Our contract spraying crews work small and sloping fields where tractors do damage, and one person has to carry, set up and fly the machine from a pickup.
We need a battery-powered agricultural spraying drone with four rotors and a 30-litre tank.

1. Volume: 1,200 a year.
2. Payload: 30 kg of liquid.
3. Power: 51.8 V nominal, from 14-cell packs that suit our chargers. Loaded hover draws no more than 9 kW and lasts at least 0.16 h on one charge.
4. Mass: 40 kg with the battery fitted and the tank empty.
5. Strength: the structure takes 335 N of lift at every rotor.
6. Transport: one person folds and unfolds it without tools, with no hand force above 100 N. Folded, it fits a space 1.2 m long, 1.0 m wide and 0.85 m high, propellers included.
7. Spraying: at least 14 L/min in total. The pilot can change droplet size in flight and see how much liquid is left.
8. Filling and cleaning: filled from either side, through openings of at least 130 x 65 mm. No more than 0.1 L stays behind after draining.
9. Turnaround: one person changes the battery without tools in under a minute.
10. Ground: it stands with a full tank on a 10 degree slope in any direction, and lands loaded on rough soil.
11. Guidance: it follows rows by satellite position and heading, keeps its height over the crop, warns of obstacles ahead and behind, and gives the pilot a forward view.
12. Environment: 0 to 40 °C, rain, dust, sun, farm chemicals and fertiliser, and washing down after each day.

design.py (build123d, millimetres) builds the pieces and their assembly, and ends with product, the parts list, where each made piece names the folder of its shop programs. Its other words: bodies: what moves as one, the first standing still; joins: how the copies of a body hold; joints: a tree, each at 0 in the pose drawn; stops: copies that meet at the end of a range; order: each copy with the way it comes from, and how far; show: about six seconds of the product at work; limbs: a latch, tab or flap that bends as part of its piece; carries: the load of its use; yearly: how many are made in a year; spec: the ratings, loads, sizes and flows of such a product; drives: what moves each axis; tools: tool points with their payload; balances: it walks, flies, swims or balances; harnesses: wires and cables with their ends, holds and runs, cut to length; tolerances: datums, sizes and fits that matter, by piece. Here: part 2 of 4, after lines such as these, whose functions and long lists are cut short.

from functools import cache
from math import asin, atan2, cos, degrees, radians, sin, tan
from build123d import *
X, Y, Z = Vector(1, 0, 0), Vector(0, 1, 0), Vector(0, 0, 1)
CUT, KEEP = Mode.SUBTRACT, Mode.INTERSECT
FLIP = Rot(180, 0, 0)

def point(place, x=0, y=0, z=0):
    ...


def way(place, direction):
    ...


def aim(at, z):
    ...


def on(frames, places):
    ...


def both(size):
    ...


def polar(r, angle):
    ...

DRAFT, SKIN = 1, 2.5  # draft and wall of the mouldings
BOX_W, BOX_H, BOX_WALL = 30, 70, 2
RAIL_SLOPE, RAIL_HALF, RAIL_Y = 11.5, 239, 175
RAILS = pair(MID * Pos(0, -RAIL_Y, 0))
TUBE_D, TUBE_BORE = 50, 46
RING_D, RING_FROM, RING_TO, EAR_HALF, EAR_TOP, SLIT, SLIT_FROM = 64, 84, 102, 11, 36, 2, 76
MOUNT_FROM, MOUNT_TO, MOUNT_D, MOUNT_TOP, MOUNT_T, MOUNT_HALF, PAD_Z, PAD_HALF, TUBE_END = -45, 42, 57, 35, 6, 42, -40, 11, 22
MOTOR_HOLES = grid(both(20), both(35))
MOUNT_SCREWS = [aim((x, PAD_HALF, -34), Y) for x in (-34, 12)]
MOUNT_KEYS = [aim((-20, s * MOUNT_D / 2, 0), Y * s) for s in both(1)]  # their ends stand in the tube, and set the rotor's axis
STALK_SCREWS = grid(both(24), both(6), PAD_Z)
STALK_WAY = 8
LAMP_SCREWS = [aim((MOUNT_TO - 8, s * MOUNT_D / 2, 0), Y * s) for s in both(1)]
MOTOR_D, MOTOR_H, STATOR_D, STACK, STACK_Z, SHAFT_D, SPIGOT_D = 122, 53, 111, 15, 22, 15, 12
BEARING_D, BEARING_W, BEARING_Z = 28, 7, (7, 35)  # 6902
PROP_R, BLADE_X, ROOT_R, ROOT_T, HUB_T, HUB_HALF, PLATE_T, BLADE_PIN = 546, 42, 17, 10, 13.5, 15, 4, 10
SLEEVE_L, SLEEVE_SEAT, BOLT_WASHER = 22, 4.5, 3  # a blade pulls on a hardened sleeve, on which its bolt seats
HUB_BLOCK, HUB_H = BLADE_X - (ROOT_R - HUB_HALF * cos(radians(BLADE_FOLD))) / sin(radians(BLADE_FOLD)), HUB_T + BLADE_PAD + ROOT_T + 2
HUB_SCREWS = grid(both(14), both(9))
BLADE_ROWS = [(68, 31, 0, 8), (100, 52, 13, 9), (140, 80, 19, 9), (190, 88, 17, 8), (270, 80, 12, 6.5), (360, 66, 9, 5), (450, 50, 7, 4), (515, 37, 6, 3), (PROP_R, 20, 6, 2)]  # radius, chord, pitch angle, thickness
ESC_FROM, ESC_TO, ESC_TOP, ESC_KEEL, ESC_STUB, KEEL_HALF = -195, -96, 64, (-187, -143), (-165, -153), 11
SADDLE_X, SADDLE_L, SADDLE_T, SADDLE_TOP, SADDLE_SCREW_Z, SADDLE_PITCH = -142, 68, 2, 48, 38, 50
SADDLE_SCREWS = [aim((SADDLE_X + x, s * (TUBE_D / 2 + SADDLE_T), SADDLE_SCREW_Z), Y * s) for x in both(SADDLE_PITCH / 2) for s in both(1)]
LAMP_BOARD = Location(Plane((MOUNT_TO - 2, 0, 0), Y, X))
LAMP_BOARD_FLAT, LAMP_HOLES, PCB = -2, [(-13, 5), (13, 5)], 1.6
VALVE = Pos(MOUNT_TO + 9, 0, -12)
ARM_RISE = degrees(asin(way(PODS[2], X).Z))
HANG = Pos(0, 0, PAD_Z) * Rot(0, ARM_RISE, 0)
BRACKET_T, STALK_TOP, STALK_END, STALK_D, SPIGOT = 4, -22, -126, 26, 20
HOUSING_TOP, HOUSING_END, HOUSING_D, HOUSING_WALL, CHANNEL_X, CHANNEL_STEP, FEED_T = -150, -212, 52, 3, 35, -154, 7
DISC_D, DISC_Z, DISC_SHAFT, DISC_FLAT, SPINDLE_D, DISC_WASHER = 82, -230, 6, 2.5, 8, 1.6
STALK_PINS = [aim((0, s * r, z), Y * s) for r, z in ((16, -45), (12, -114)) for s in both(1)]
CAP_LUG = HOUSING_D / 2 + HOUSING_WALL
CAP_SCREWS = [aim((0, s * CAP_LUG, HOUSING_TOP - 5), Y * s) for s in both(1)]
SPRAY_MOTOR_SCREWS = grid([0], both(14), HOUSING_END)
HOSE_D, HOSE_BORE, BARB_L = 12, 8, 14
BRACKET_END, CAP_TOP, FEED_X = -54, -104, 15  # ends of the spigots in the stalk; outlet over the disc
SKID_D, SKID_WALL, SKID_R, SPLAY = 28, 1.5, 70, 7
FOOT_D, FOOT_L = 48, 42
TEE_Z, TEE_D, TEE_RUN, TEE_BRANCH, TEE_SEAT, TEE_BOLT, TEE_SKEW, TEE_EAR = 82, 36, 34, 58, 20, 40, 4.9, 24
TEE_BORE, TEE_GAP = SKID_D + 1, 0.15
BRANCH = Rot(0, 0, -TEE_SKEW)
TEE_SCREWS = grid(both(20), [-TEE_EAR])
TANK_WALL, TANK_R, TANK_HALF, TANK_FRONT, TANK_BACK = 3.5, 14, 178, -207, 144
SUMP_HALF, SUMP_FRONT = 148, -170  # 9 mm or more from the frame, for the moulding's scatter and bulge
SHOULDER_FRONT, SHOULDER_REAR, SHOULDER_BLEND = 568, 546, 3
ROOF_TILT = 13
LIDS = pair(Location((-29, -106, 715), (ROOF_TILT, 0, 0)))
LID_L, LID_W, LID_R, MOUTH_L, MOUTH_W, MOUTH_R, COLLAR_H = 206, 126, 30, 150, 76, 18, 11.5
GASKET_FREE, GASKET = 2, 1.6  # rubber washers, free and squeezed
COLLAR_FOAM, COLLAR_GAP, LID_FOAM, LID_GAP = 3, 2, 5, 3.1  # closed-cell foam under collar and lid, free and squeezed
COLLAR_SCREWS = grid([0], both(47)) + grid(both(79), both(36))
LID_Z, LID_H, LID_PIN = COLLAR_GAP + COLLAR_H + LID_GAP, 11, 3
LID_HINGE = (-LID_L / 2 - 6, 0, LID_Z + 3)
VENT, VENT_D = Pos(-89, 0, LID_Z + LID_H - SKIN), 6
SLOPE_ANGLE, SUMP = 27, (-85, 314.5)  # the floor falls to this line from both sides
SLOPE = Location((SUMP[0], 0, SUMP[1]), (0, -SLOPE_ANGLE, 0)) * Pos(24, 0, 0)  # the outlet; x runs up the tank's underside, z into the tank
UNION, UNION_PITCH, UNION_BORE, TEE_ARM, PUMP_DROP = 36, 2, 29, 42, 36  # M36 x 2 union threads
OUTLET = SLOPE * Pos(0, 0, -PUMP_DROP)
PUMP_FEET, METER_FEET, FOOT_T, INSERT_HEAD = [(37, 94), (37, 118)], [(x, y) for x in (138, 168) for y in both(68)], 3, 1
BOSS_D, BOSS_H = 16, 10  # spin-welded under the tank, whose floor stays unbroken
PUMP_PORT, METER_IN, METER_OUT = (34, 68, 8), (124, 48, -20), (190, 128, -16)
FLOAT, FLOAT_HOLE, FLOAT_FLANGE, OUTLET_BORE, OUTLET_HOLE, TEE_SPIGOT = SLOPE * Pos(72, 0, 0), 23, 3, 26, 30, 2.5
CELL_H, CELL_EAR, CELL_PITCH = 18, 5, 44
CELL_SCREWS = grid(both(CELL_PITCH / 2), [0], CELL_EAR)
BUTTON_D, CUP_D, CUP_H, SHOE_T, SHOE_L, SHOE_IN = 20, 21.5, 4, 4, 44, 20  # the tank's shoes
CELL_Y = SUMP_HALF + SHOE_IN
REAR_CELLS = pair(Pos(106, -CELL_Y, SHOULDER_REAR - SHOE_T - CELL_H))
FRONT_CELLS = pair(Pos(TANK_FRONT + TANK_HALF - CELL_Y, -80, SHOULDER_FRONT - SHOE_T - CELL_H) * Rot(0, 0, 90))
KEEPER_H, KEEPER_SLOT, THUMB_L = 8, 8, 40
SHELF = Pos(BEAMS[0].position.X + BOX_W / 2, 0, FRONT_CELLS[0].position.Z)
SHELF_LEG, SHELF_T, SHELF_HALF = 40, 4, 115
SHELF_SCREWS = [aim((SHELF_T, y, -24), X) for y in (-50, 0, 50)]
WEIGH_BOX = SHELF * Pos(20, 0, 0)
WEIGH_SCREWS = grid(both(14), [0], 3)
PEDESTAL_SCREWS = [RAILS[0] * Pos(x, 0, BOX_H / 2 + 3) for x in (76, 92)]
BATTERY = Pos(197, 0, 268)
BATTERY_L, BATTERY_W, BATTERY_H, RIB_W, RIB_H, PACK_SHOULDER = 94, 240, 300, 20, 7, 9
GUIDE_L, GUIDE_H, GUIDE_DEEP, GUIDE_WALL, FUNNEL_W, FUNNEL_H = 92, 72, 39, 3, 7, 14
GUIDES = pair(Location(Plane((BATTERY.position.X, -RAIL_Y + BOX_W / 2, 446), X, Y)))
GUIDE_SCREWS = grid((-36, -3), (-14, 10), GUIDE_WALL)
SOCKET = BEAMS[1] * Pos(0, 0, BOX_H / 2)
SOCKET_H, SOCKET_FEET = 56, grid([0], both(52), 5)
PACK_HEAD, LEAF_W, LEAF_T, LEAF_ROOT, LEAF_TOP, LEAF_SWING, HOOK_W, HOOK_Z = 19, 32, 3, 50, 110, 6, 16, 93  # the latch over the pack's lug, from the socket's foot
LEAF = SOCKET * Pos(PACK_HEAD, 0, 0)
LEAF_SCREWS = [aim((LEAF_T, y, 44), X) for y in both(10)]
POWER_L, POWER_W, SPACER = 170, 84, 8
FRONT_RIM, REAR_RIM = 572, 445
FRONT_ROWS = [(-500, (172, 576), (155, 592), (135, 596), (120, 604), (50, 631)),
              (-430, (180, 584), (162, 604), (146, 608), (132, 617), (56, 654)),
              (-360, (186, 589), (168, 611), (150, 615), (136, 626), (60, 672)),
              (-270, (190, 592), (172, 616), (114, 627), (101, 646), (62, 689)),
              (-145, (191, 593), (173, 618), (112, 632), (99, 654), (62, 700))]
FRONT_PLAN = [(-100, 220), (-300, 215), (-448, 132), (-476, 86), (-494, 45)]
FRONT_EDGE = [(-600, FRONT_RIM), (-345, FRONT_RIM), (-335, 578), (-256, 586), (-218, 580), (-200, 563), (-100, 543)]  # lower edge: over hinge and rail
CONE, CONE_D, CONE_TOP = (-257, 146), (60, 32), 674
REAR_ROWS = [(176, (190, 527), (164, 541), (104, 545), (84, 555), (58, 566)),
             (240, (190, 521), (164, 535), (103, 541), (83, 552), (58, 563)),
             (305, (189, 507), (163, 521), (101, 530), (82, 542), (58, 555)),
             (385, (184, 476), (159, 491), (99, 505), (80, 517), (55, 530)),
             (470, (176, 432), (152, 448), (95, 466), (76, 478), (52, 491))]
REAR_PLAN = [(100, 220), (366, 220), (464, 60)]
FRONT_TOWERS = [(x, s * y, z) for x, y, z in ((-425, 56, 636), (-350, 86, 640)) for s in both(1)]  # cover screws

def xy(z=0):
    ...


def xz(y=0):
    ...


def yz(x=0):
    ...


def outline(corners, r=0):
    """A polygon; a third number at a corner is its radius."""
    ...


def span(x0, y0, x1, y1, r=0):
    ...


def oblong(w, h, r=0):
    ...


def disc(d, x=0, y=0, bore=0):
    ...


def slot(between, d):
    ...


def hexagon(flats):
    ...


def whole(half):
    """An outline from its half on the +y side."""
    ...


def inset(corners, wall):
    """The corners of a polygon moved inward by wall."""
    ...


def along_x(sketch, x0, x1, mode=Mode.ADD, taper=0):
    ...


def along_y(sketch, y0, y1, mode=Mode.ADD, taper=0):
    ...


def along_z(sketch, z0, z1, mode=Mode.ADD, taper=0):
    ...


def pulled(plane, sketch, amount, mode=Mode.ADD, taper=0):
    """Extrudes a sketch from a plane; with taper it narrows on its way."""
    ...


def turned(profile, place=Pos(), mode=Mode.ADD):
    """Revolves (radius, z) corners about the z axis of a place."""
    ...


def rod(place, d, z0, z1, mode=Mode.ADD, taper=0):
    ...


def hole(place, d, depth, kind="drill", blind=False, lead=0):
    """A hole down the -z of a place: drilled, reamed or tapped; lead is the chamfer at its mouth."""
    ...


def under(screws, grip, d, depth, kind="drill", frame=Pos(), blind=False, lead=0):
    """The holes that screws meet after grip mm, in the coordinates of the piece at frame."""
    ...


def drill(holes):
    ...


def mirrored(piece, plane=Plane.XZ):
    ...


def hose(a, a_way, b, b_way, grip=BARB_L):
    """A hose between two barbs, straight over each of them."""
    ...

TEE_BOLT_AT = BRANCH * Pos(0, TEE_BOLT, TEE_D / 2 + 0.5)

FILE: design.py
def tee_half(screw_hole, boss):
    """Half a tee clamp: the run lies along x, the branch along y."""
    run, branch = aim((0, 0, 0), X), BRANCH * aim((0, 0, 0), Y)
    with BuildPart() as p:
        turned([(0, -TEE_RUN - 0.6), (TEE_D / 2, -TEE_RUN), (TEE_D / 2, TEE_RUN), (0, TEE_RUN + 0.6)], run)
        turned([(0, 0), (TEE_D / 2 - 0.2, 0), (TEE_D / 2 - 0.2, TEE_BRANCH), (0, TEE_BRANCH + 0.6)], branch)
        along_z(span(-28, -TEE_EAR - 6, 28, 0, 5), 0, 3, taper=DRAFT)
        rod(TEE_BOLT_AT, 11, -5, 0, taper=3)
        for s in TEE_SCREWS:
            rod(s, 9, 0, boss, taper=DRAFT)
            rod(s, screw_hole, boss, 0, CUT, 0.6)
        rod(run, SKID_D, *both(TEE_RUN + 1), CUT)
        rod(branch, TEE_BORE, 0, TEE_BRANCH + 1, CUT)
        rod(TEE_BOLT_AT, 4.5, -8, 0, CUT)
        split(bisect_by=xy(TEE_GAP))  # the gap that the screws draw on
    return p.part


def make_tee_cap():
    return tee_half(4, 4)


def make_tee_base():
    return mirrored(tee_half(3, 10), Plane.XY)


def make_foot():
    with BuildPart() as p:
        grip = SKID_D / 2 + 0.02
        turned([(grip, -FOOT_L / 2), (FOOT_D / 2, -FOOT_L / 2, 4), (FOOT_D / 2, FOOT_L / 2, 4), (grip, FOOT_L / 2)])
    return p.part


# ---------------------------------------------------------------- motor pod
def mount_section(bore):
    with BuildSketch() as s:
        Circle(MOUNT_D / 2)
        add(span(-MOUNT_HALF, MOUNT_TOP - MOUNT_T, MOUNT_HALF, MOUNT_TOP, 1.5))
        add(outline(ends([(17, 12), (25, MOUNT_TOP - 1)])))
        add(span(-PAD_HALF, PAD_Z, PAD_HALF, 0, 1))
        Circle(bore / 2, mode=CUT)
    return s.sketch


def mount_holes():
    return [*(hole(h * Pos(0, 0, MOUNT_TOP), 5.5, MOUNT_T) for h in MOTOR_HOLES),
            *under(MOUNT_SCREWS, 0, 5.5, PAD_HALF), *under(MOUNT_SCREWS, PAD_HALF, 5, PAD_HALF, "tap"), *under(LAMP_SCREWS, 0, 3, 4, "tap"), *under(MOUNT_KEYS, 0, 4, 4, "tap"),
            *(hole(s * FLIP, 4, 8, "tap", True) for s in STALK_SCREWS), hole(Pos(0, 0, PAD_Z) * FLIP, STALK_WAY, 18)]


def make_motor_mount():
    with BuildPart() as p:
        along_x(mount_section(TUBE_D), MOUNT_FROM, MOUNT_TO)  # seat of the 50 mm tube
        turned([(0, 0), (TUBE_D / 2 + 0.5, 0), (TUBE_D / 2 - 0.5, 1), (0, 1)], aim((MOUNT_FROM, 0, 0), X), CUT)
        along_x(span(-SLIT / 2, PAD_Z, SLIT / 2, 0), MOUNT_FROM, MOUNT_TO, CUT)
        drill(mount_holes())
    return p.part


def stator_teeth():
    with BuildSketch() as s:
        Circle(39)
        with PolarLocations(46, 36):
            Rectangle(18, 3.4)
        with PolarLocations(STATOR_D / 2 - 1, 36):
            Rectangle(1.6, 7.4)
    return s.sketch


def make_motor_stator():
    """Base, bearing tube and the 111 x 15 stack with 36 teeth."""
    with BuildPart() as p:
        turned([(11, 0), (46, 0), (59, 7), (59, 15), (56, 15), (55, 9), (18, 9), (18, 27), (34, 27), (34, 31), (18, 31), (18, BEARING_Z[1] + BEARING_W),
                (BEARING_D / 2, BEARING_Z[1] + BEARING_W), (BEARING_D / 2, BEARING_Z[1]), (12, BEARING_Z[1]), (12, BEARING_Z[0] + BEARING_W),
                (BEARING_D / 2, BEARING_Z[0] + BEARING_W), (BEARING_D / 2, 2), (11, 2)])
        with BuildSketch(xy(STACK_Z)):
            add(stator_teeth())
            Circle(34, mode=CUT)
        extrude(amount=STACK)
        along_x(span(-12, 4, 12, 14, 3), -61, -55)  # outlet of the phase leads
        drill([hole(h * FLIP, 5, 8.5) for h in MOTOR_HOLES])
    return p.part


def make_motor_winding():
    with BuildPart() as p:
        with BuildSketch(xy(STACK_Z - 3)):
            with PolarLocations(47, 36):
                Rectangle(12, 6.8)
        extrude(amount=STACK + 6)
        along_z(disc(86, bore=80), STACK_Z - 4, STACK_Z - 2)  # the links between the coils
        along_z(stator_teeth(), STACK_Z, STACK_Z + STACK, CUT)
    return p.part


def make_motor_rotor():
    """Bell with 42 magnets, shaft and the spigot for the hub."""
    r, seat = MOTOR_D / 2, BEARING_Z[1] + BEARING_W
    with BuildPart() as p:
        turned([(0, 4), (9.5, 4), (9.5, BEARING_Z[0]), (SHAFT_D / 2, BEARING_Z[0]), (SHAFT_D / 2, seat), (9.5, seat), (9.5, seat + 1), (24, seat + 1), (28, 49), (r - 2.5, 45), (r - 2.5, 16),
                (r, 16), (r, 40), (r - 1, 40.5), (r, 41), (r, 47, 2), (r - 6, 50), (26, MOTOR_H), (SPIGOT_D / 2 - 0.02, MOTOR_H), (SPIGOT_D / 2 - 0.02, MOTOR_H + 4), (0, MOTOR_H + 4)])
        with BuildSketch(xy(STACK_Z)):
            with PolarLocations(r - 3.5, 42):
                Rectangle(3, 7)
        extrude(amount=STACK)
        drill([hole(s * Pos(0, 0, MOTOR_H), 4, 10) for s in HUB_SCREWS])
    return p.part


def ring(d, bore, height):
    with BuildPart() as p:
        along_z(disc(d, bore=bore), 0, height)
    return p.part


def make_bearing_outer():
    return ring(BEARING_D, 19.4, BEARING_W)


def make_bearing_inner():
    return ring(19.2, SHAFT_D, BEARING_W)


def hub_outline():
    return slot(2 * BLADE_X, 2 * HUB_HALF)


def make_hub():
    with BuildPart() as p:
        along_z(hub_outline(), 0, HUB_T)
        along_z(oblong(2 * HUB_BLOCK, 2 * HUB_HALF), HUB_T, HUB_H)
        drill([hole(Pos(0, 0, HUB_H), SPIGOT_D, HUB_H), *(hole(s * Pos(0, 0, HUB_H), 4.5, HUB_H) for s in HUB_SCREWS), *(hole(Pos(x, 0, HUB_T), 6, HUB_T, "tap") for x in both(BLADE_X))])
        for x in both(BLADE_X):
            rod(Pos(x, 0), BLADE_PIN, HUB_T - SLEEVE_SEAT, HUB_T, CUT)
    return p.part


def hub_plate_blank():
    with BuildSketch() as s:
        add(hub_outline())
        with Locations(*HUB_SCREWS):
            Circle(4.5 / 2, mode=CUT)
    return s.sketch


def hub_plate_holes():
    return [hole(Pos(x, 0, PLATE_T), BLADE_PIN, PLATE_T, "ream") for x in both(BLADE_X)]


def make_hub_plate():
    with BuildPart() as p:
        along_z(hub_plate_blank(), 0, PLATE_T)
        drill(hub_plate_holes())
    return p.part


def aerofoil(chord, angle, thick):
    camber = 0.04 * chord * min(angle / 6, 1)
    stations = [(0.03, 0.25), (0.12, 0.42), (0.3, 0.5), (0.6, 0.4), (0.85, 0.2), (1, 0.06)]
    side = lambda s: [(chord * (0.45 - u), 4 * camber * u * (1 - u) + s * t * thick) for u, t in stations]
    with BuildSketch() as s:
        with BuildLine():
            Spline(*side(1)[::-1], (0.45 * chord, 0), *side(-1))
            Line(side(-1)[-1], side(1)[-1])
        make_face()
    return Rot(0, 0, angle) * s.sketch


@cache
def make_blade_ccw():
    with BuildPart() as p:
        loft([(yz(r - BLADE_X) * aerofoil(*row)).face() for r, *row in BLADE_ROWS])
        along_z(outline([(-ROOT_R, -ROOT_R, ROOT_R - 0.1), (30, -ROOT_R, 2), (30, ROOT_R, 2), (-ROOT_R, ROOT_R, ROOT_R - 0.1)]), *both(ROOT_T / 2))
        rod(Pos(), BLADE_PIN + 0.1, *both(ROOT_T), CUT)
    return p.part


def make_blade_cw():
    return mirrored(make_blade_ccw())


def make_speed_controller():
    with BuildPart() as p:
        along_y(outline([(ESC_FROM, 18), (ESC_TO, 18), (ESC_TO, ESC_TOP - 6, 4), (ESC_TO - 40, ESC_TOP - 4), (ESC_TO - 44, ESC_TOP), (ESC_FROM, ESC_TOP, 10)]), *both(TUBE_D / 2))
        along_x(span(-TUBE_D / 2, 0, TUBE_D / 2, ESC_TOP, 7), ESC_FROM, ESC_TO, KEEP)
        for y in (-15, -9, -3, 3, 9, 15):
            along_x(span(y - 1.5, ESC_TOP - 10, y + 1.5, ESC_TOP), ESC_FROM + 14, ESC_TO, CUT)  # fins
        for s in both(1):
            along_y(outline([(ESC_TO, 18), (-58, 18), (-58, 46), (ESC_TO, 52)]), s * 21, s * TUBE_D / 2)  # cheeks that guard the phase leads
        along_x(disc(TUBE_D), ESC_FROM, 0, CUT)
        along_z(span(ESC_KEEL[0], -KEEL_HALF, ESC_KEEL[1], KEEL_HALF, 3), 22, 26)
        along_z(span(ESC_STUB[0], -KEEL_HALF, ESC_STUB[1], KEEL_HALF, 3), 2, 22)  # the leads leave this stub, and pass the tube's slot bent down beside it
        drill(under(SADDLE_SCREWS, SADDLE_T, 4, 9))
    return p.part


def make_saddle():
    with BuildPart() as p:
        for r, mode in ((TUBE_D / 2 + SADDLE_T, Mode.ADD), (TUBE_D / 2, CUT)):
            along_x(disc(2 * r), SADDLE_X - SADDLE_L / 2, SADDLE_X + SADDLE_L / 2, mode)
            along_y(outline([(SADDLE_X - SADDLE_L / 2, 0), (SADDLE_X + SADDLE_L / 2, 0), (SADDLE_X + SADDLE_L / 2, SADDLE_TOP, 6), (SADDLE_X - SADDLE_L / 2, SADDLE_TOP, 6)]), -r, r, mode)
        drill(under(SADDLE_SCREWS, 0, 4.5, SADDLE_T))
    return p.part


LAMP_AXIS, LAMP_SPIGOT, HOOD_END = aim((MOUNT_TO, 0, 0), X), 14, -40


def lamp_moulding():
    """A domed lens with a hood under it, through which the spray hose leaves the arm."""
    r = TUBE_D / 2 - 0.15
    with BuildPart() as p:
        turned([(0, -LAMP_SPIGOT), (r - 0.2, -LAMP_SPIGOT), (r, 0), (27, 0), (26.95, 2), (25.5, 14, 8), (13, 23, 12), (0, 24)], LAMP_AXIS)
        along_x(span(-10, HOOD_END, 10, -10, 1), MOUNT_TO, MOUNT_TO + 19, taper=DRAFT)
        turned([(0, -LAMP_SPIGOT), (r - 2.3, -LAMP_SPIGOT), (r - 2.6, 12.5, 6), (12, 20.5, 10), (0, 21.5)], LAMP_AXIS, CUT)
        along_x(span(-7.4, HOOD_END - 5, 7.4, -8), MOUNT_TO - LAMP_SPIGOT, MOUNT_TO + 16, CUT, 0.7)
        for h in LAMP_HOLES:
            rod(LAMP_BOARD * Pos(*h), 5.6, 22.5, PCB, taper=DRAFT)
            rod(LAMP_BOARD * Pos(*h), 1.8, PCB, 14, CUT)
    return p.part


def lamp_holes():
    return under(LAMP_SCREWS, 3.5, 3, 5)  # the screws' ends pin the cap


def make_lamp_cap():
    with BuildPart() as p:
        add(lamp_moulding())
        drill(lamp_holes())
    return p.part


def board(shape, holes, d):
    with BuildPart() as p:
        with BuildSketch():
            add(shape)
            with Locations(*holes):
                Circle(d / 2, mode=CUT)
        extrude(amount=PCB)
    return p.part


LAMP_BOARD_EDGE = [(-19, LAMP_BOARD_FLAT), (19, LAMP_BOARD_FLAT), (19, 8), (9, 19), (-9, 19), (-19, 8)]


def make_lamp_board():
    return board(outline(LAMP_BOARD_EDGE), LAMP_HOLES, 2.7)


# ---------------------------------------------------------------- atomizer
VALVE_BARB = 22


def make_drip_valve():
    """Keeps the tank from siphoning out through the atomizer: hose nut inboard, barb for 8 mm bore below"""
    with BuildPart() as p:
        Box(14, 13, 14)
        rod(Pos(), 12, 7, 9.5)  # cap of its spring
        rod(aim((0, 0, 0), -X), HOSE_BORE, 0, VALVE_BARB)
        rod(aim((0, 0, 0), -X), 15, VALVE_BARB - 9, VALVE_BARB)
        rod(FLIP, HOSE_BORE + 0.3, 0, VALVE_BARB)
        rod(aim((0, 0, 0), -X), 6, -3, VALVE_BARB, CUT)
        rod(FLIP, 5.8, 0, VALVE_BARB, CUT)
    return p.part


def make_drop_hose():
    return hose(point(VALVE, z=-7), -Z, point(HANG, CHANNEL_X, 0, HOUSING_TOP), way(HANG, -Z), 36)


def bracket_moulding():
    pad = HANG.inverse() * Pos(0, 0, PAD_Z)
    with BuildPart() as p:
        turned([(0, 3), (17.5, 3), (16, STALK_TOP + 6), (13, STALK_TOP), (SPIGOT / 2, STALK_TOP), (SPIGOT / 2 - 0.3, BRACKET_END), (0, BRACKET_END)])
        for s in both(1):
            with BuildPart():  # gussets
                along_z(span(-40, s * 13.5 - 1.7, 40, s * 13.5 + 1.7), 3, STALK_TOP, taper=DRAFT)
                along_y(outline([(-40, 3), (38, 3), (34, -7), (14, STALK_TOP + 4), (-14, STALK_TOP + 4), (-38, -7)]), -20, 20, KEEP)
        pulled(pad, span(-42, -17, 39, 17, 4), -BRACKET_T, taper=ARM_RISE + 2)
        split(bisect_by=Plane(pad), keep=Keep.BOTTOM)
        turned([(0, 4), (14, 4), (12.5, STALK_TOP + 7), (10.5, STALK_TOP + 3.5), (STALK_WAY / 2 + 0.3, STALK_TOP + 3.5), (STALK_WAY / 2 - 0.1, BRACKET_END), (0, BRACKET_END)], mode=CUT)
        for s in STALK_SCREWS:
            rod(Pos(point(HANG.inverse() * s, z=-BRACKET_T / 2)), 4.8, -4, 4, CUT)
    return p.part


def bracket_holes():
    return under(STALK_PINS[:2], 6, 3, 6.5, "tap")


def make_stalk_bracket():
    with BuildPart() as p:
        add(bracket_moulding())
        drill(bracket_holes())
    return p.part


def make_stalk():
    r = STALK_D / 2
    with BuildPart() as p:
        turned([(SPIGOT / 2, STALK_TOP), (r, STALK_TOP), (r, -31, 3), (17, -37, 4), (17, -54, 4), (r, -66, 6), (r, STALK_END), (SPIGOT / 2, STALK_END)])
        for s in STALK_PINS:
            rod(s, 3.2, 1, -12, CUT)
            rod(s, 6.2, 0, 2, CUT)
    return p.part


def cap_moulding():
    r, inner = HOUSING_D / 2, HOUSING_D / 2 - HOUSING_WALL
    with BuildPart() as p:
        turned([(STALK_WAY / 2 - 0.1, CAP_TOP), (SPIGOT / 2 - 0.25, CAP_TOP), (SPIGOT / 2, STALK_END), (14, STALK_END, 1), (r - 0.2, HOUSING_TOP + 5, 4), (r, HOUSING_TOP),
                (inner - 0.15, HOUSING_TOP), (inner - 0.3, HOUSING_TOP - 10), (inner - 2.7, HOUSING_TOP - 10), (inner - 3, HOUSING_TOP + 8), (12, STALK_END - 3), (STALK_WAY / 2 + 0.2, STALK_END - 3)])
    return p.part


def cap_holes():
    return [*under(STALK_PINS[2:], 2, 3, 6.5, "tap"), *under(CAP_SCREWS, 5, 3, 6)]


def make_atomizer_cap():
    with BuildPart() as p:
        add(cap_moulding())
        drill(cap_holes())
    return p.part


SEAL_D, SEAL_W = 14, 3
CHANNEL_W, CHANNEL_BORE, CHANNEL_RUN = 14, 9, 5  # the oblong channel reaches the cup, and roofs the feed trough
CUP_WEEP = (Pos(-20.5, 0, HOUSING_END), 3)  # drains the cup beside the motor


def housing_casting():
    """The motor's cup, with the liquid's channel and hose barb at its side; its metal leads the motor's heat into the liquid."""
    with BuildPart() as p:
        rod(Pos(), HOUSING_D, HOUSING_TOP, HOUSING_END, taper=0.6)
        along_z(Pos((CHANNEL_X + FEED_X) / 2, 0) * slot(CHANNEL_X - FEED_X, CHANNEL_W), HOUSING_TOP, HOUSING_END, taper=0.6)
        for angle in (45, 135, 180, 225, 315):
            along_z(Rot(0, 0, angle) * span(20, -1.8, HOUSING_D / 2 + 1.5, 1.8), HOUSING_TOP, HOUSING_END, taper=0.6)
        along_z(oblong(7, 2 * CAP_LUG), HOUSING_TOP, HOUSING_TOP - 10, taper=0.6)  # lugs for the screws that pin the cap
        rod(Pos(CHANNEL_X, 0), HOSE_BORE + 0.3, HOUSING_TOP, HOUSING_TOP + BARB_L, taper=0.6)
        rod(Pos(), HOUSING_D - 2 * HOUSING_WALL, HOUSING_TOP, HOUSING_END + HOUSING_WALL, CUT, 0.6)
        along_z(Pos(CHANNEL_X - CHANNEL_RUN / 2, 0) * slot(CHANNEL_RUN, CHANNEL_BORE), HOUSING_END, CHANNEL_STEP, CUT, 0.55)  # cored from both ends
        rod(Pos(CHANNEL_X, 0), 5.8, HOUSING_TOP + BARB_L, CHANNEL_STEP, CUT, 0.55)
        rod(Pos(), SEAL_D, HOUSING_END, HOUSING_END + HOUSING_WALL, CUT)
        rod(*CUP_WEEP, 0, HOUSING_WALL, CUT)
        for s in SPRAY_MOTOR_SCREWS:
            rod(s, 3.4, 0, HOUSING_WALL, CUT)
    return p.part


def housing_holes():
    return under(CAP_SCREWS, 0, 3, 7, "tap")


def make_atomizer_housing():
    with BuildPart() as p:
        add(housing_casting())
        drill(housing_holes())
    return p.part

def make_feed_trough():
    """Bonded under the housing with epoxy: leads the liquid from the channel to the well of the disc"""
    with BuildPart() as p:
        middle = Pos((CHANNEL_X + FEED_X) / 2, 0)
        along_z(middle * slot(CHANNEL_X - FEED_X, 12.6), HOUSING_END, HOUSING_END - FEED_T, taper=DRAFT)
        along_z(middle * slot(CHANNEL_X - FEED_X, 7.6), HOUSING_END, HOUSING_END - FEED_T + 2, CUT, DRAFT)
        rod(Pos(FEED_X, 0), 6, HOUSING_END, HOUSING_END - FEED_T, CUT)
    return p.part


SPRAY_MOTOR_Z, SPRAY_MOTOR_H, DISC_HUB = HOUSING_END + HOUSING_WALL, 36, 8


def make_atomizer_motor():
    with BuildPart() as p:
        turned([(SPINDLE_D / 2 + 0.1, 0), (19, 0), (19, SPRAY_MOTOR_H), (0, SPRAY_MOTOR_H), (0, 33), (10.5, 33), (10.5, 7), (SPINDLE_D / 2 + 0.1, 7)], Pos(0, 0, SPRAY_MOTOR_Z))
        drill(under([s * FLIP for s in SPRAY_MOTOR_SCREWS], HOUSING_WALL, 3, 6.5))
    return p.part


def make_atomizer_driver():  # potted on the motor's back
    top = SPRAY_MOTOR_Z + SPRAY_MOTOR_H
    with BuildPart() as p:
        rod(Pos(), 38, top, top + PCB)
        with BuildSketch(xy(top + PCB)):
            with PolarLocations(13, 6):
                Rectangle(6, 5)
        extrude(amount=1.2)
    return p.part


def make_atomizer_shaft():
    with BuildPart() as p:
        r, shoulder = DISC_SHAFT / 2, DISC_Z + DISC_HUB + DISC_WASHER  # the nut clamps the disc against a washer on this shoulder
        turned([(0, DISC_Z - 8), (2.5, DISC_Z - 8), (2.5, DISC_Z + 0.5), (r, DISC_Z + 0.5), (r, shoulder), (SPINDLE_D / 2, shoulder),
                (SPINDLE_D / 2, SPRAY_MOTOR_Z + 7.1), (10, SPRAY_MOTOR_Z + 7.1), (10, SPRAY_MOTOR_Z + 32.9), (0, SPRAY_MOTOR_Z + 32.9)])
        for s in both(1):
            along_z(span(s * DISC_FLAT, -r, s * 4, r), DISC_Z, DISC_Z + DISC_HUB, CUT)  # flats that drive the disc
    return p.part


def make_disc():
    r = DISC_D / 2
    with BuildPart() as p:
        turned([(0, 0), (r, 0), (r - 0.1, 1.5), (22, 2.5), (6.2, 2.5), (6, DISC_HUB), (0, DISC_HUB)])
        with BuildSketch(xy(1)):
            with PolarLocations(30.5, 24):
                Rectangle(18, 1.4)
        extrude(amount=3.5, taper=2)
        with BuildSketch():
            Circle(DISC_SHAFT / 2 + 0.05)
            Rectangle(2 * DISC_FLAT + 0.1, 8, mode=KEEP)
        extrude(amount=DISC_HUB, mode=CUT)
    return p.part


# ---------------------------------------------------------------- tank and plumbing
TANK_PLAN = whole([(TANK_FRONT, 112), (-156, TANK_HALF), (TANK_BACK - 14, TANK_HALF), (TANK_BACK, TANK_HALF - 30)])


def lump(side, front, plan, wall):
    """A block cut to three outlines, with rounded edges."""
    with BuildPart() as p:
        along_y(outline(inset(side, TANK_R)), -250, 250)
        along_x(outline(inset(front, TANK_R)), -300, 300, KEEP)
        along_z(outline(inset(plan, TANK_R)), 250, 800, KEEP)
        offset(amount=TANK_R - wall)
    return p.part


def ends(half):
    """A front view from its half on the +y side."""
    return [*half, *((-y, z) for y, z in reversed(half) if y)]


@cache
def tank_body(wall=0):
    roof = lambda y: LIDS[1].position.Z - (y - LIDS[1].position.Y) * tan(radians(ROOF_TILT))
    slope_end = point(SLOPE, 214)
    crown = ([(-230, SHOULDER_FRONT), (-155, SHOULDER_FRONT), (-50, SHOULDER_REAR), (170, SHOULDER_REAR), (170, 604), (82, 638), (84, 770), (-110, 770), (-230, 672)],
             ends([(200, 500), (200, roof(200)), (0, roof(0))]), TANK_PLAN)
    sump = ([(SUMP_FRONT, 600), (SUMP_FRONT, 441), (-156, 340), (-126, SUMP[1] + 3), SUMP, (slope_end.X, slope_end.Z), (TANK_BACK - 4, 450), (TANK_BACK - 4, 590)],
            ends([(140, 300), (SUMP_HALF, 400), (SUMP_HALF, 620)]), whole([(-250, 200), (110, 200), (170, 90)]))
    with BuildPart() as p:
        add(lump(*crown, wall))
        add(lump(*sump, wall))
        fillet(p.edges(Select.NEW), SHOULDER_BLEND + wall)
    return p.part


def tank_holes():
    return [hole(place, d, TANK_WALL + 1) for place, d in (*((s, 6) for s in on(LIDS, COLLAR_SCREWS)), (FLOAT * FLIP, FLOAT_HOLE), (SLOPE * FLIP, OUTLET_HOLE))]


def mouth(grow=0):
    return oblong(MOUTH_L + 2 * grow, MOUTH_W + 2 * grow, MOUTH_R + grow)


def make_tank():
    with BuildPart() as p:
        add(tank_body())
        add(tank_body(TANK_WALL), mode=CUT)
        for lid in LIDS:
            pulled(lid * Pos(0, 0, 1), mouth(), -TANK_WALL - 2, CUT)
        drill(tank_holes())
    return p.part


def make_tank_boss():
    with BuildPart() as p:
        turned([(0, 0), (BOSS_D / 2, 0), (BOSS_D / 2, 3), (6, 4), (6, BOSS_H), (2, BOSS_H), (2, 1.5), (0, 1.5)])
    return p.part


def make_tank_shoe():
    """Welded under a shoulder in a jig: its cup stands over a cell's button, and its ribs bed the tank's rounded edge. Outboard is -y"""
    inner, edge = SHOE_IN - SHOULDER_BLEND - 1, TANK_R + CELL_Y - TANK_HALF
    with BuildPart() as p:
        along_z(span(-SHOE_L / 2, -15, SHOE_L / 2, inner, 5), 0, SHOE_T, taper=DRAFT)
        turned([(CUP_D / 2, 0), (CUP_D / 2 + 0.05, 1.5 - CUP_H), (CUP_D / 2 + 1.5, -CUP_H), (14.3, -CUP_H), (14.5, 0)])
        with BuildPart():
            for x in (-16, -8, 0, 8, 16):
                along_z(span(x - 1.6, -7, x + 1.6, edge - 3), SHOE_T, SHOE_T + 4.5, taper=DRAFT)
            along_x(disc(2 * TANK_R, edge, SHOE_T + TANK_R), *both(SHOE_L), CUT)
    return p.part


def make_tank_keeper():
    """Welded to the tank's side: the end of a thumb screw stands free in its slot, and holds the tank down without bearing its weight"""
    with BuildPart() as p:
        along_z(oblong(44, 32, 5), 0, 3, taper=DRAFT)
        along_z(oblong(26, 17, 6), 3, KEEPER_H, taper=DRAFT)
        along_z(oblong(16, KEEPER_SLOT + 0.2, 2), KEEPER_H, 0, CUT, DRAFT)
    return p.part


def make_thumb_screw():  # drawn without its knurl
    with BuildPart() as p:
        turned([(0, -THUMB_L), (2.2, -THUMB_L), (3, 1 - THUMB_L), (3, 0), (12, 0, 0.5), (12, 5, 0.5), (0, 5)])
    return p.part


def make_tank_insert():  # closed-end rivet nut, upset behind the wall
    with BuildPart() as p:
        turned([(2, INSERT_HEAD), (4.5, INSERT_HEAD), (4.5, 0), (3, 0), (3, -TANK_WALL), (4.5, -TANK_WALL - 0.8), (3, -TANK_WALL - 1.6), (3, -13), (0, -13), (0, -11.5), (2, -11.5)])
    return p.part


SEAL_RIM, GASKET_RIM, SEAL_SEAT, SEAL_HOLE = ((LID_L - 2 * step, LID_W - 2 * step, LID_R - step) for step in (1.5, 3, 9, 9.5))
GASKET_HOLE = 9.6


def make_lid_seal():
    """Stretched round the step on the collar."""
    with BuildPart() as p:
        with BuildSketch():
            add(oblong(*SEAL_RIM))
            add(oblong(*SEAL_HOLE), mode=CUT)
        extrude(amount=LID_FOAM)
    return p.part


def make_collar_gasket():
    with BuildPart() as p:
        with BuildSketch():
            add(oblong(*GASKET_RIM))
            add(mouth(), mode=CUT)
            with Locations(*COLLAR_SCREWS):
                Circle(GASKET_HOLE / 2, mode=CUT)
        extrude(amount=COLLAR_FOAM)
    return p.part


LUG_Y, LUG_T = 24, 4
CATCH_X, CATCH_Z, CATCH_T, CATCH_HALF, CATCH_TAB, LEDGE_HALF, LEDGE_OVER = LID_L / 2, 5, 1.5, 15, 15, 7, 1.2
CATCH_SWING = 9
CATCH_RISE = 10  # the tabs slope up from the tank's roof, so that a finger gets under them
CATCHES = [Pos(), *(Rot(0, 0, a) * Pos((LID_W - LID_L) / 2, 0) for a in (90, -90))]  # at the lid's rear end, and halfway along its long sides
LID_RIB, LONG_RIBS, CROSS_RIBS = 1.8, (-30, -9, 9, 30), (-48, 0, 48)  # they keep the rim down on the foam between hinge and catches
THROAT_DIP = 16  # the ribs reach so far down into the collar's throat


def collar_moulding():
    top = COLLAR_GAP + COLLAR_H
    with BuildPart() as p:
        along_z(oblong(*SEAL_RIM), COLLAR_GAP, top, taper=DRAFT)
        along_z(oblong(*SEAL_SEAT), top, top + 2)
        along_z(oblong(LID_L - 8, LID_W - 8, LID_R - 4), COLLAR_GAP, top - 2, CUT, DRAFT)
        along_z(mouth(SKIN + 0.3), top, COLLAR_GAP, taper=DRAFT)
        along_z(mouth(0.3), top + 3, COLLAR_GAP, CUT, DRAFT)
        for s in COLLAR_SCREWS:
            rod(s, 14, top - 1, COLLAR_GAP, taper=DRAFT)
            rod(s, 9, COLLAR_GAP, INSERT_HEAD, taper=DRAFT)
            rod(s, 9.4, top + 3, INSERT_HEAD + FOOT_T, CUT, DRAFT)
            rod(s, 4.5, 0, top, CUT)
        fillet(p.edges().filter_by_position(Axis.Z, top - 2.01, top - 1.99), SKIN / 2)  # where walls and bosses meet the top
        for y in both(LUG_Y + LUG_T + 0.8):  # hinge lugs
            with BuildPart():
                along_z(span(LID_HINGE[0] - 4.5, y - LUG_T / 2 - 0.3, -LID_L / 2 + 4, y + LUG_T / 2 + 0.3), COLLAR_GAP, LID_HINGE[2] + 4, taper=DRAFT)
                along_z(span(LID_HINGE[0] + 4, -50, 0, 50), top, 50, CUT, -DRAFT)
        tip = CATCH_X + LEDGE_OVER
        for c in CATCHES:  # ledges for the lid's catches
            pulled(c * xz(-LEDGE_HALF).location, outline([(CATCH_X - 3, CATCH_Z), (tip, CATCH_Z), (tip - 0.1, CATCH_Z + 0.7), (CATCH_X - 2, CATCH_Z + 5), (CATCH_X - 3, CATCH_Z + 5)]), -2 * LEDGE_HALF)
    return p.part


def lid_pin_holes(d, half):
    return [hole(Pos(*LID_HINGE) * aim((0, s * (half + 1), 0), Y * s), d, LUG_T + 2) for s in both(1)]


def collar_holes():
    return lid_pin_holes(LID_PIN - 0.1, LUG_Y + 1.5 * LUG_T + 0.8)


def make_lid_collar():
    with BuildPart() as p:
        add(collar_moulding())
        drill(collar_holes())
    return p.part


def lid_moulding():
    top = LID_Z + LID_H
    troughs = [Pos(0, y) for y in both(21)]
    with BuildPart() as p:
        along_z(oblong(LID_L, LID_W, LID_R), LID_Z, top, taper=8)
        fillet(p.edges().group_by(Axis.Z)[-1], 3)
        along_z(oblong(LID_L - 8, LID_W - 8, LID_R - 4), LID_Z, top - SKIN, CUT, 2)
        with BuildPart():
            for rib in (*(Pos(0, y) * oblong(LID_L - 7, LID_RIB) for y in LONG_RIBS), *(Pos(x, 0) * oblong(LID_RIB, LID_W - 7) for x in CROSS_RIBS)):
                along_z(rib, top - SKIN, LID_Z - THROAT_DIP, taper=0.6)
            with BuildPart(mode=KEEP):
                along_z(oblong(LID_L, LID_W), LID_Z, top)
                along_z(oblong(MOUTH_L - 12, MOUTH_W - 4), LID_Z, LID_Z - THROAT_DIP, taper=5)
        for t in troughs:
            along_z(t * oblong(158, 33, 10), top - 1, top - 10.5, taper=10)
            along_z(t * oblong(153, 28, 7.5), top, top - 8, CUT, 10)
        for y in both(LUG_Y):
            along_z(span(LID_HINGE[0] - 3.5, y - LUG_T / 2, -LID_L / 2 + 3, y + LUG_T / 2), LID_Z, LID_HINGE[2] + 3.5, taper=DRAFT)
        rod(VENT, VENT_D, 0, SKIN, CUT)
        back, low = CATCH_X + CATCH_T, CATCH_Z - 2.5
        for c in CATCHES:
            upright = c * xz(-CATCH_HALF).location
            along_z(c * span(CATCH_X - 3, -CATCH_HALF, back, CATCH_HALF), LID_Z, LID_Z + 3, taper=DRAFT)
            along_z(c * span(CATCH_X, -CATCH_HALF, back, CATCH_HALF), low, LID_Z)  # a loop that the ledge pulls straight
            pulled(upright, outline([(back, low), (back + CATCH_TAB, low + CATCH_RISE), (back + CATCH_TAB, CATCH_Z + CATCH_RISE - 0.4), (back, CATCH_Z)]), -2 * CATCH_HALF)  # a finger under this tab swings the loop off its ledge
            along_z(c * span(CATCH_X, -LEDGE_HALF - 0.7, back, LEDGE_HALF + 0.7), CATCH_Z, CATCH_Z + 4, CUT)
            pulled(upright, outline([(CATCH_X, LID_Z), (CATCH_X, low), (CATCH_X + 0.15, low)]), -2 * CATCH_HALF, CUT)  # draft
    return p.part


def lid_holes():
    return lid_pin_holes(LID_PIN + 0.2, LUG_Y + LUG_T / 2)


def make_lid():
    with BuildPart() as p:
        add(lid_moulding())
        drill(lid_holes())
    return p.part


def make_vent_valve():
    r = VENT_D / 2
    with BuildPart() as p:
        turned([(1, -3), (r - 0.5, -3), (r + 0.7, 0), (r, 0), (r, SKIN), (r + 2, SKIN), (r + 1, SKIN + 1), (1, SKIN + 1)])
    return p.part


TEE_FLANGE, STRAINER_TOP, NUT_GRIP = 40, 22, 11
TEE_WAY = [(0, -TEE_ARM), (UNION_BORE / 2 + 0.2, -TEE_ARM), (UNION_BORE / 2 - 0.4, STRAINER_TOP), (OUTLET_BORE / 2, STRAINER_TOP), (OUTLET_BORE / 2 + 0.2, PUMP_DROP + TEE_SPIGOT), (0, PUMP_DROP + TEE_SPIGOT)]
PORTS = [aim((0, 0, 0), -Y), aim((0, 0, 0), Y), FLIP]  # left pump, right pump, drain


def make_outlet_tee():
    """Hot-plate welded under the lowest place of the tank; nothing stands above the floor."""
    with BuildPart() as p:
        rod(PORTS[0], UNION - 1.5, *both(TEE_ARM - 14))
        rod(Pos(), UNION - 1, -TEE_ARM + 14, PUMP_DROP - 2)
        for port in PORTS:
            rod(port, UNION, TEE_ARM - 14, TEE_ARM)
        turned([(0, PUMP_DROP - 3.5), (TEE_FLANGE / 2, PUMP_DROP - 3), (TEE_FLANGE / 2, PUMP_DROP), (0, PUMP_DROP)])
        rod(Pos(), OUTLET_HOLE - 0.2, PUMP_DROP, PUMP_DROP + TEE_SPIGOT, taper=DRAFT)  # locates it in the floor
        for port in PORTS[:2]:
            rod(port, UNION_BORE - 1, TEE_ARM, 0, CUT, 0.6)
        turned(TEE_WAY, mode=CUT)
    return p.part


def union_nut(bore, top, thread=UNION, taper=0):
    """A ribbed nut on one of the tee's ports; top is where its shoulder bears."""
    mouth_z = TEE_ARM - NUT_GRIP
    with BuildPart() as p:
        rod(Pos(), UNION + 7, mouth_z, top + 3, taper=DRAFT)
        for angle in range(10, 360, 20):
            along_z(Rot(0, 0, angle) * Pos(UNION / 2 + 3.5, 0) * oblong(4, 2.6), mouth_z, top + 2, taper=2)
        rod(Pos(), thread, mouth_z, top, CUT, taper)
        if bore:
            rod(Pos(), bore, top, top + 3, CUT)
    return p.part


def make_union_nut():
    return union_nut(27, TEE_ARM + GASKET + 3)


def drain_moulding():
    return union_nut(0, TEE_ARM + GASKET, UNION - UNION_PITCH, 0.6)


def make_drain_cap():
    with BuildPart() as p:
        add(drain_moulding())
        rod(Pos(), UNION, TEE_ARM - NUT_GRIP, TEE_ARM + 0.3, CUT)
    return p.part


def make_strainer():
    """A cartridge in the tee, fed from inside."""
    low, top, r = -TEE_ARM, STRAINER_TOP, UNION_BORE / 2
    with BuildPart() as p:
        turned([(10.5, low), (r, low), (r, low + 4), (12, low + 4), (12, top - 5), (r - 0.5, top - 5), (r - 0.5, top - 1), (r - 1, top), (10.5, top)])
        for angle in range(30, 180, 60):
            along_z(Rot(0, 0, angle) * oblong(30, 9), low + 8, top - 7, CUT)
    return p.part


PUMP_END = 150


@cache
def make_right_pump():
    face = TEE_ARM + GASKET
    with BuildPart() as p:
        turned([(0, TEE_ARM - 3), (13.4, TEE_ARM - 3), (13.4, face), (17, face), (17, face + 3), (13, face + 3), (13, 55), (29, 55, 3), (29, 82), (26, 84), (26, 138), (28, 138), (28, PUMP_END - 2, 4), (6, PUMP_END - 2), (5, PUMP_END), (0, PUMP_END)], PORTS[1])
        for angle in range(45, 360, 90):
            boss = PORTS[1] * Pos(*polar(28, angle))
            rod(boss, 9, 132, PUMP_END - 4)  # bosses and screws of the end cap
            rod(boss, 5.5, PUMP_END - 4, PUMP_END - 1.5)
            pulled(boss * Pos(0, 0, PUMP_END - 1.5), hexagon(2.5), -1.5, CUT)
        pulled(PORTS[1] * Pos(0, 0, PUMP_END - 2), disc(36, bore=16), -1, CUT)  # dish round the status lamp
        top = PUMP_DROP - BOSS_H
        along_z(span(-8, PUMP_FEET[0][1] - 7, PUMP_FEET[0][0] + 7, PUMP_FEET[1][1] + 7, 4), top - FOOT_T, top)
        along_z(span(-8, PUMP_FEET[0][1] - 4, 14, PUMP_FEET[1][1] + 4), 20, top)
        port = aim(PUMP_PORT, X)
        rod(port, 14, -20, 0)
        rod(port, HOSE_BORE + 0.3, 0, BARB_L)
        turned([(0, TEE_ARM - 3), (10, TEE_ARM - 3), (10, 60), (24, 60), (24, 77), (3.1, 77), (3.1, 92), (13, 92), (13, 128), (0, 128)], PORTS[1], CUT)
        rod(port, 6, -22, 14, CUT)
        drill([hole(Pos(x, y, top), 4.5, FOOT_T) for x, y in PUMP_FEET])
    return p.part


def make_left_pump():
    return mirrored(make_right_pump())


def make_impeller():  # with shaft and magnet rotor
    with BuildPart() as p:
        turned([(0, 73), (22, 73), (22, 76), (3, 76), (3, 92.1), (12.5, 92.1), (12.5, 127.9), (0, 127.9)])
        with BuildSketch(xy(62)):
            with PolarLocations(14, 6):
                Rectangle(14, 1.6, rotation=30)
        extrude(amount=11)
    return p.part


def make_pump_hose():
    """Two like bends of 50 mm radius between the barbs."""
    a, b = Vector(PUMP_PORT[0] + BARB_L, 0), Vector(METER_IN[0] - BARB_L, hose_step().length)
    with BuildPart() as p:
        with BuildLine() as path:
            Line(a - X * BARB_L, a)
            bend = TangentArc(a, (a + b) / 2, tangent=X)
            TangentArc(bend @ 1, b, tangent=bend % 1)
            Line(b, b + X * BARB_L)
        sweep(Plane(a - X * BARB_L, z_dir=X) * disc(HOSE_D, bore=HOSE_BORE), path.wire())
    return p.part


def hose_step(side=1):
    return Vector(0, side * (METER_IN[1] - PUMP_PORT[1]), METER_IN[2] + PUMP_DROP - PUMP_PORT[2])


PUMP_HOSES = [OUTLET * Location(Plane((0, s * PUMP_PORT[1], PUMP_PORT[2]), X, X.cross(hose_step(s)))) for s in both(1)]
METER_BARB, METER_HALF = 24, 58
METER_BARBS = [Pos(METER_OUT[0], s * METER_OUT[1], METER_OUT[2]) * Rot(0, 90 + SLOPE_ANGLE + 20, 0) for s in both(1)]


def make_flow_meter():
    with BuildPart() as p:
        along_z(span(130, -76, 176, 76, 6), -BOSS_H, -BOSS_H - FOOT_T)
        along_z(span(132, -METER_HALF, 200, METER_HALF, 4), -2, -30)
        for s, barb in zip(both(1), METER_BARBS):
            inlet, pipe = aim((METER_IN[0], s * METER_IN[1], METER_IN[2]), X), aim((METER_OUT[0], 0, METER_OUT[2]), Y * s)
            rod(Pos(162, s * 32), 44, -30, -35, taper=10)
            rod(inlet, 15, 0, 12)
            rod(inlet, HOSE_BORE + 0.3, -BARB_L, 0)
            rod(pipe, 15, 40, METER_OUT[1] + 9)
            rod(barb, 17, -6, 16)
            rod(barb, HOSE_BORE, 16, METER_BARB)
            rod(inlet, 6, -14, METER_OUT[0] - METER_IN[0] + 3, CUT)
            rod(pipe, 8, METER_IN[1] - 4, METER_OUT[1] + 4, CUT)
            rod(barb, 6, 0, METER_BARB, CUT)
        drill([hole(Pos(x, y, -BOSS_H), 4.5, FOOT_T) for x, y in METER_FEET])
    return p.part


def make_float_switch():  # goes in from outside; its nut swells the seal behind the wall
    with BuildPart() as p:
        w = TANK_WALL + FLOAT_FLANGE
        turned([(0, -10), (5, -10), (5, w), (11, w), (11, w + 3), (4, w + 3), (4, 16), (9, 16, 3), (9, 38, 3), (4, 38), (4, 48), (0, 48)])
    return p.part


def make_float_seal():  # as swollen by the nut
    r = FLOAT_HOLE / 2
    with BuildPart() as p:
        turned([(5, -FLOAT_FLANGE), (r + 3, -FLOAT_FLANGE), (r + 3, 0), (r + 0.9, 0), (r + 0.9, TANK_WALL), (r + 1.5, TANK_WALL + 1), (r - 0.5, TANK_WALL + FLOAT_FLANGE), (5, TANK_WALL + FLOAT_FLANGE)])
    return p.part


# ---------------------------------------------------------------- weighing
def make_load_cell():
    with BuildPart() as p:
        along_z(oblong(CELL_PITCH + 12, 22, 4), 0, CELL_EAR)
        along_z(oblong(32, 22, 4), CELL_EAR, 13, taper=6)
        turned([(0, 13), (BUTTON_D / 2, 13), (BUTTON_D / 2, CELL_H, 0.5), (0, CELL_H)])
        drill([hole(s, 4.5, CELL_EAR) for s in CELL_SCREWS])
    return p.part


@cache
def make_left_pedestal():
    """Stands on the sloping rail and gives the cell a level seat."""
    local = REAR_CELLS[0].inverse()
    seat = local * RAILS[0] * Pos(0, 0, BOX_H / 2)
    shift = -RAIL_Y - REAR_CELLS[0].position.Y
    with BuildPart() as p:
        along_z(span(-28, shift - 12, 28, 10, 4), -40, 0, taper=DRAFT)
        split(bisect_by=Plane(seat))
        with BuildPart(mode=CUT):
            along_z(span(-24.8, shift - 8.8, 24.8, 6.8, 2), 0, -40, taper=0.6)
            split(bisect_by=Plane(seat).offset(3))
            for s in CELL_SCREWS:
                along_z(Pos(s.position.X * 1.15, 0) * oblong(15, 8.4, 3), -36, 0, CUT, 0.6)
        for s in CELL_SCREWS:
            rod(Pos(s.position.X, 0), 3.6, 0, -40, CUT, 0.55)
        for s in PEDESTAL_SCREWS:
            rod(Pos(point(local * s, z=-1.5)), 5.2, -3, 3, CUT)
    return p.part


def make_right_pedestal():
    return mirrored(make_left_pedestal())


def shelf_holes():
    return [*under(SHELF_SCREWS, 0, 4.5, SHELF_T), *under(on(FRONT_CELLS, CELL_SCREWS), CELL_EAR, 4, SHELF_T, "tap", SHELF), *under(on([WEIGH_BOX], WEIGH_SCREWS), 3, 3, SHELF_T, "tap", SHELF)]


def make_cell_shelf():
    with BuildPart() as p:
        along_y(outline([(0, 0), (SHELF_LEG, 0), (SHELF_LEG, -SHELF_T), (SHELF_T, -SHELF_T), (SHELF_T, -SHELF_LEG), (0, -SHELF_LEG)]), *both(SHELF_HALF))
        drill(shelf_holes())
    return p.part


def make_weighing_box():
    with BuildPart() as p:
        along_z(oblong(36, 12, 3), 0, 3)
        along_z(oblong(20, 36, 2), 0, 15)
        drill([hole(s, 3.4, 3) for s in WEIGH_SCREWS])
    return p.part


# ---------------------------------------------------------------- battery bay
@cache
def make_left_battery_guide():
    """A ribbed box on the rail's inner face, with -y up: a funnel leads the pack's rib into a channel with unbroken walls"""
    top, half, floor = -GUIDE_H / 2, RIB_W / 2 + 0.5, GUIDE_DEEP - RIB_H + 0.4
    flank = [(half + FUNNEL_W, top), (half, top + FUNNEL_H), (half, -top)]
    with BuildPart() as p:
        along_z(oblong(GUIDE_L, GUIDE_H, 5), 0, GUIDE_DEEP, taper=0.6)
        for s in both(1):
            along_z(outline(inset([(s * x, y) for x, y in [*flank, (GUIDE_L / 2, -top), (GUIDE_L / 2, top)]], GUIDE_WALL), 2), GUIDE_DEEP, GUIDE_WALL, CUT, 0.6)
        along_z(outline(ends([(half + FUNNEL_W + 1, top - 2), flank[1], (half, 2 - top)])), GUIDE_DEEP, floor, CUT, 0.6)
        along_z(outline(ends([(half + FUNNEL_W - 1.7, top + GUIDE_WALL), (half - 0.2, top + FUNNEL_H), (half - 0.2, -top - GUIDE_WALL)]), 2), floor, GUIDE_WALL, CUT, 0.6)
        along_x(outline([(top, GUIDE_DEEP - 4), (top + 8, GUIDE_DEEP), (top, GUIDE_DEEP)]), *both(GUIDE_L), CUT)  # lead-in for the pack's base
        for s in GUIDE_SCREWS:
            rod(s, 4.5, 0, -GUIDE_WALL, CUT)
    return p.part


def make_right_battery_guide():
    return mirrored(make_left_battery_guide())


BLADE_ROW = [-27, -21, -15, -5, 5, 15, 21, 27]  # three blades a pole, two for data


def make_battery():
    guide = GUIDES[0].position.Z - BATTERY.position.Z
    lip = guide + GUIDE_H / 2 - (GUIDE_DEEP + 1 - PACK_SHOULDER) * tan(radians(0.6))
    plug = BATTERY.inverse() * SOCKET * Pos(0, 0, SOCKET_H)
    with BuildPart() as p:
        along_z(oblong(BATTERY_L, BATTERY_W, 10), 0, BATTERY_H)
        along_z(span(0, -52, plug.position.X + 19, 52, 8), plug.position.Z, BATTERY_H)
        chamfer(p.edges().group_by(Axis.Z)[-1], 5)
        for z in (30, BATTERY_H - 26, BATTERY_H - 19, BATTERY_H - 12):  # seams of the case, and grooves round its cap
            with BuildSketch(xy(z)):
                add(span(-60, -130, BATTERY_L / 2 - 1, 130))
                add(oblong(BATTERY_L - 2, BATTERY_W - 2, 9), mode=CUT)
            extrude(amount=1.5, mode=CUT)
        for s in both(1):
            along_z(span(-23, s * (BATTERY_W / 2 - 1.5), -20, s * BATTERY_W), 0, guide - 30, CUT)
        tip, reach = guide - GUIDE_H / 2 - 18, BATTERY_W / 2 + RIB_H
        with BuildPart():  # pointed ribs, which fill the guides before the blades meet
            along_y(outline(ends([(3, tip), (RIB_W / 2, tip + FUNNEL_H), (RIB_W / 2, lip)])), *both(reach))
            along_x(outline(ends([(BATTERY_W / 2 - 1, tip), (reach, tip + FUNNEL_H), (reach, lip)])), -30, 30, KEEP)
        along_z(oblong(70, BATTERY_W + 2 * PACK_SHOULDER), lip, lip + 10)  # shoulders that rest on the guides
        along_x(outline(ends([(BATTERY_W / 2 - 4, 0), (BATTERY_W / 2 + 1, 10), (BATTERY_W, 10), (BATTERY_W, BATTERY_H)])), *both(BATTERY_L), KEEP)
        lug = [(PACK_HEAD, HOOK_Z - 9), (PACK_HEAD + LEAF_T + 0.5, HOOK_Z - 1.3), (PACK_HEAD + LEAF_T + 0.5, HOOK_Z - 0.1), (PACK_HEAD, HOOK_Z - 0.1)]
        foot = plug * Pos(0, 0, -SOCKET_H)
        with BuildPart():  # lug for the latch, tapered so that it finds the window
            pulled(foot * xz(HOOK_W / 2).location, outline(lug), HOOK_W)
            pulled(foot, outline(whole([(PACK_HEAD, HOOK_W / 2 - 0.1), (PACK_HEAD + 4, HOOK_W / 2 - 1.6)])), HOOK_Z, KEEP)
        for y in BLADE_ROW:
            pulled(plug * Pos(0, y), oblong(12, 1.5), 17, CUT)
    return p.part


def make_battery_strap():
    with BuildPart() as p:
        with BuildSketch(yz(-4)):
            add(outline([(-76, BATTERY_H), (-32, BATTERY_H + 36, 30), (32, BATTERY_H + 36, 30), (76, BATTERY_H)]))
            add(outline([(-69, BATTERY_H), (-30, BATTERY_H + 32, 27), (30, BATTERY_H + 32, 27), (69, BATTERY_H)]), mode=CUT)
        extrude(amount=20)
    return p.part


def make_battery_handle():
    """The pack's hand grip, on its right end."""
    with BuildPart() as p:
        turned([(0, -10), (11, -10), (10, 106), (8, 108), (8, 120, 3), (0, 120)], Location((-8, 98, BATTERY_H), (0, -20, 0)))
        split(bisect_by=xy(BATTERY_H))
    return p.part


def make_battery_latch():
    """A leaf whose window drops over the pack's lug; a thumb on the pad bends it back."""
    with BuildPart() as p:
        along_x(span(-LEAF_W / 2, 38, LEAF_W / 2, LEAF_TOP, 2), 0, LEAF_T, taper=DRAFT)
        along_x(span(0.5 - LEAF_W / 2, LEAF_TOP - 3.7, LEAF_W / 2 - 0.5, LEAF_TOP - 0.5, 1), LEAF_T, LEAF_T + 15, taper=DRAFT)
        along_x(span(-HOOK_W / 2, HOOK_Z - 11, HOOK_W / 2, HOOK_Z, 0.8), 0, LEAF_T, CUT)
        for s in LEAF_SCREWS:
            rod(s, 4.5, 0, -LEAF_T, CUT)
    return p.part


def make_battery_socket():
    with BuildPart() as p:
        along_z(oblong(BOX_W - 4, 118, 5), 0, 5)
        along_z(oblong(BOX_W - 4, 84, 4), 5, SOCKET_H - 1.5)  # the pack rests on its guides, clear of this block
        along_z(span(0, -38, BOX_W / 2 + SPACER, 38), 12, 30)  # its solder tabs stand in the power board
        for y in BLADE_ROW:
            along_z(Pos(0, y) * oblong(12, 1.5), SOCKET_H - 2, SOCKET_H + 15)
        along_z(span(0, -LEAF_W / 2, PACK_HEAD, LEAF_W / 2), 38, LEAF_ROOT)  # pad for the latch
        drill([*(hole(s, 4.5, 5) for s in SOCKET_FEET), *under(on([LEAF], LEAF_SCREWS), LEAF_T, 4, 9, frame=SOCKET)])
    return p.part


# ---------------------------------------------------------------- covers and trays
def canopy(rows, low, wall):
    """A body with creases along it, lofted through the rows; with wall, the room inside it."""
    sections = []
    for x, *half in rows:
        (y, z), crown = half[0], half[-1][1] + 3
        sections.append((yz(x) * outline(inset(ends([(y + (z - low) * tan(radians(2)), low), *half, (0, crown)]), wall))).face())
    with BuildPart() as p:
        loft(sections)
    return p.part


def below(edge):
    """All that lies under a cover's lower edge."""
    with BuildPart() as p:
        along_y(outline([*edge, (edge[-1][0], 200), (edge[0][0], 200)]), -400, 400)
    return p.part


@cache
def front_body(wall=0):
    with BuildPart() as p:
        add(canopy(FRONT_ROWS, 530, wall))
        along_z(outline(inset(whole(FRONT_PLAN), wall - 4)), FRONT_RIM - 4 / tan(radians(6)), 720, KEEP, 6)
        for s in both(1):
            foot, top = (d / 2 - wall for d in CONE_D)
            turned([(0, 606), (foot, 606), (top, CONE_TOP - wall, 5 - wall), (0, CONE_TOP - wall)], Pos(CONE[0], s * CONE[1]))
    return p.part


def tank_way():
    """The front cover ends clear of the tank, which lifts out past it."""
    with BuildPart() as p:
        along_z(outline(whole([(TANK_FRONT - 5, 114), (-159, 183), (-149, 183), (-149, 260), (0, 260)])), 720, 520, taper=0.6)
    return p.part


def cover_bosses(towers, body):
    with BuildPart() as p:
        for tower in towers:
            rod(Pos(*tower), 8, 40, 0, taper=0.6)
        add(body(SKIN / 2), mode=KEEP)
        with BuildPart(mode=CUT):
            for tower in towers:
                rod(Pos(*tower), 3, 0, 40, taper=0.6)
            add(body(SKIN), mode=KEEP)
    return p.part


def make_front_cover():
    with BuildPart() as p:
        add(front_body())
        add(front_body(SKIN), mode=CUT)
        add(below(FRONT_EDGE), mode=CUT)
        add(tank_way(), mode=CUT)
        add(cover_bosses(FRONT_TOWERS, front_body))
    return p.part


@cache
def rear_body(wall=0):
    with BuildPart() as p:
        add(canopy(REAR_ROWS, 400, wall))
        along_z(outline(inset(whole(REAR_PLAN), wall - 1)), REAR_RIM - 1 / tan(radians(5)), 600, KEEP, 5)
        along_y(outline(inset([(100, 380), (520, 380), (520, 405), (380, 575), (100, 575)], wall)), -250, 250, KEEP)  # tail facet
    return p.part
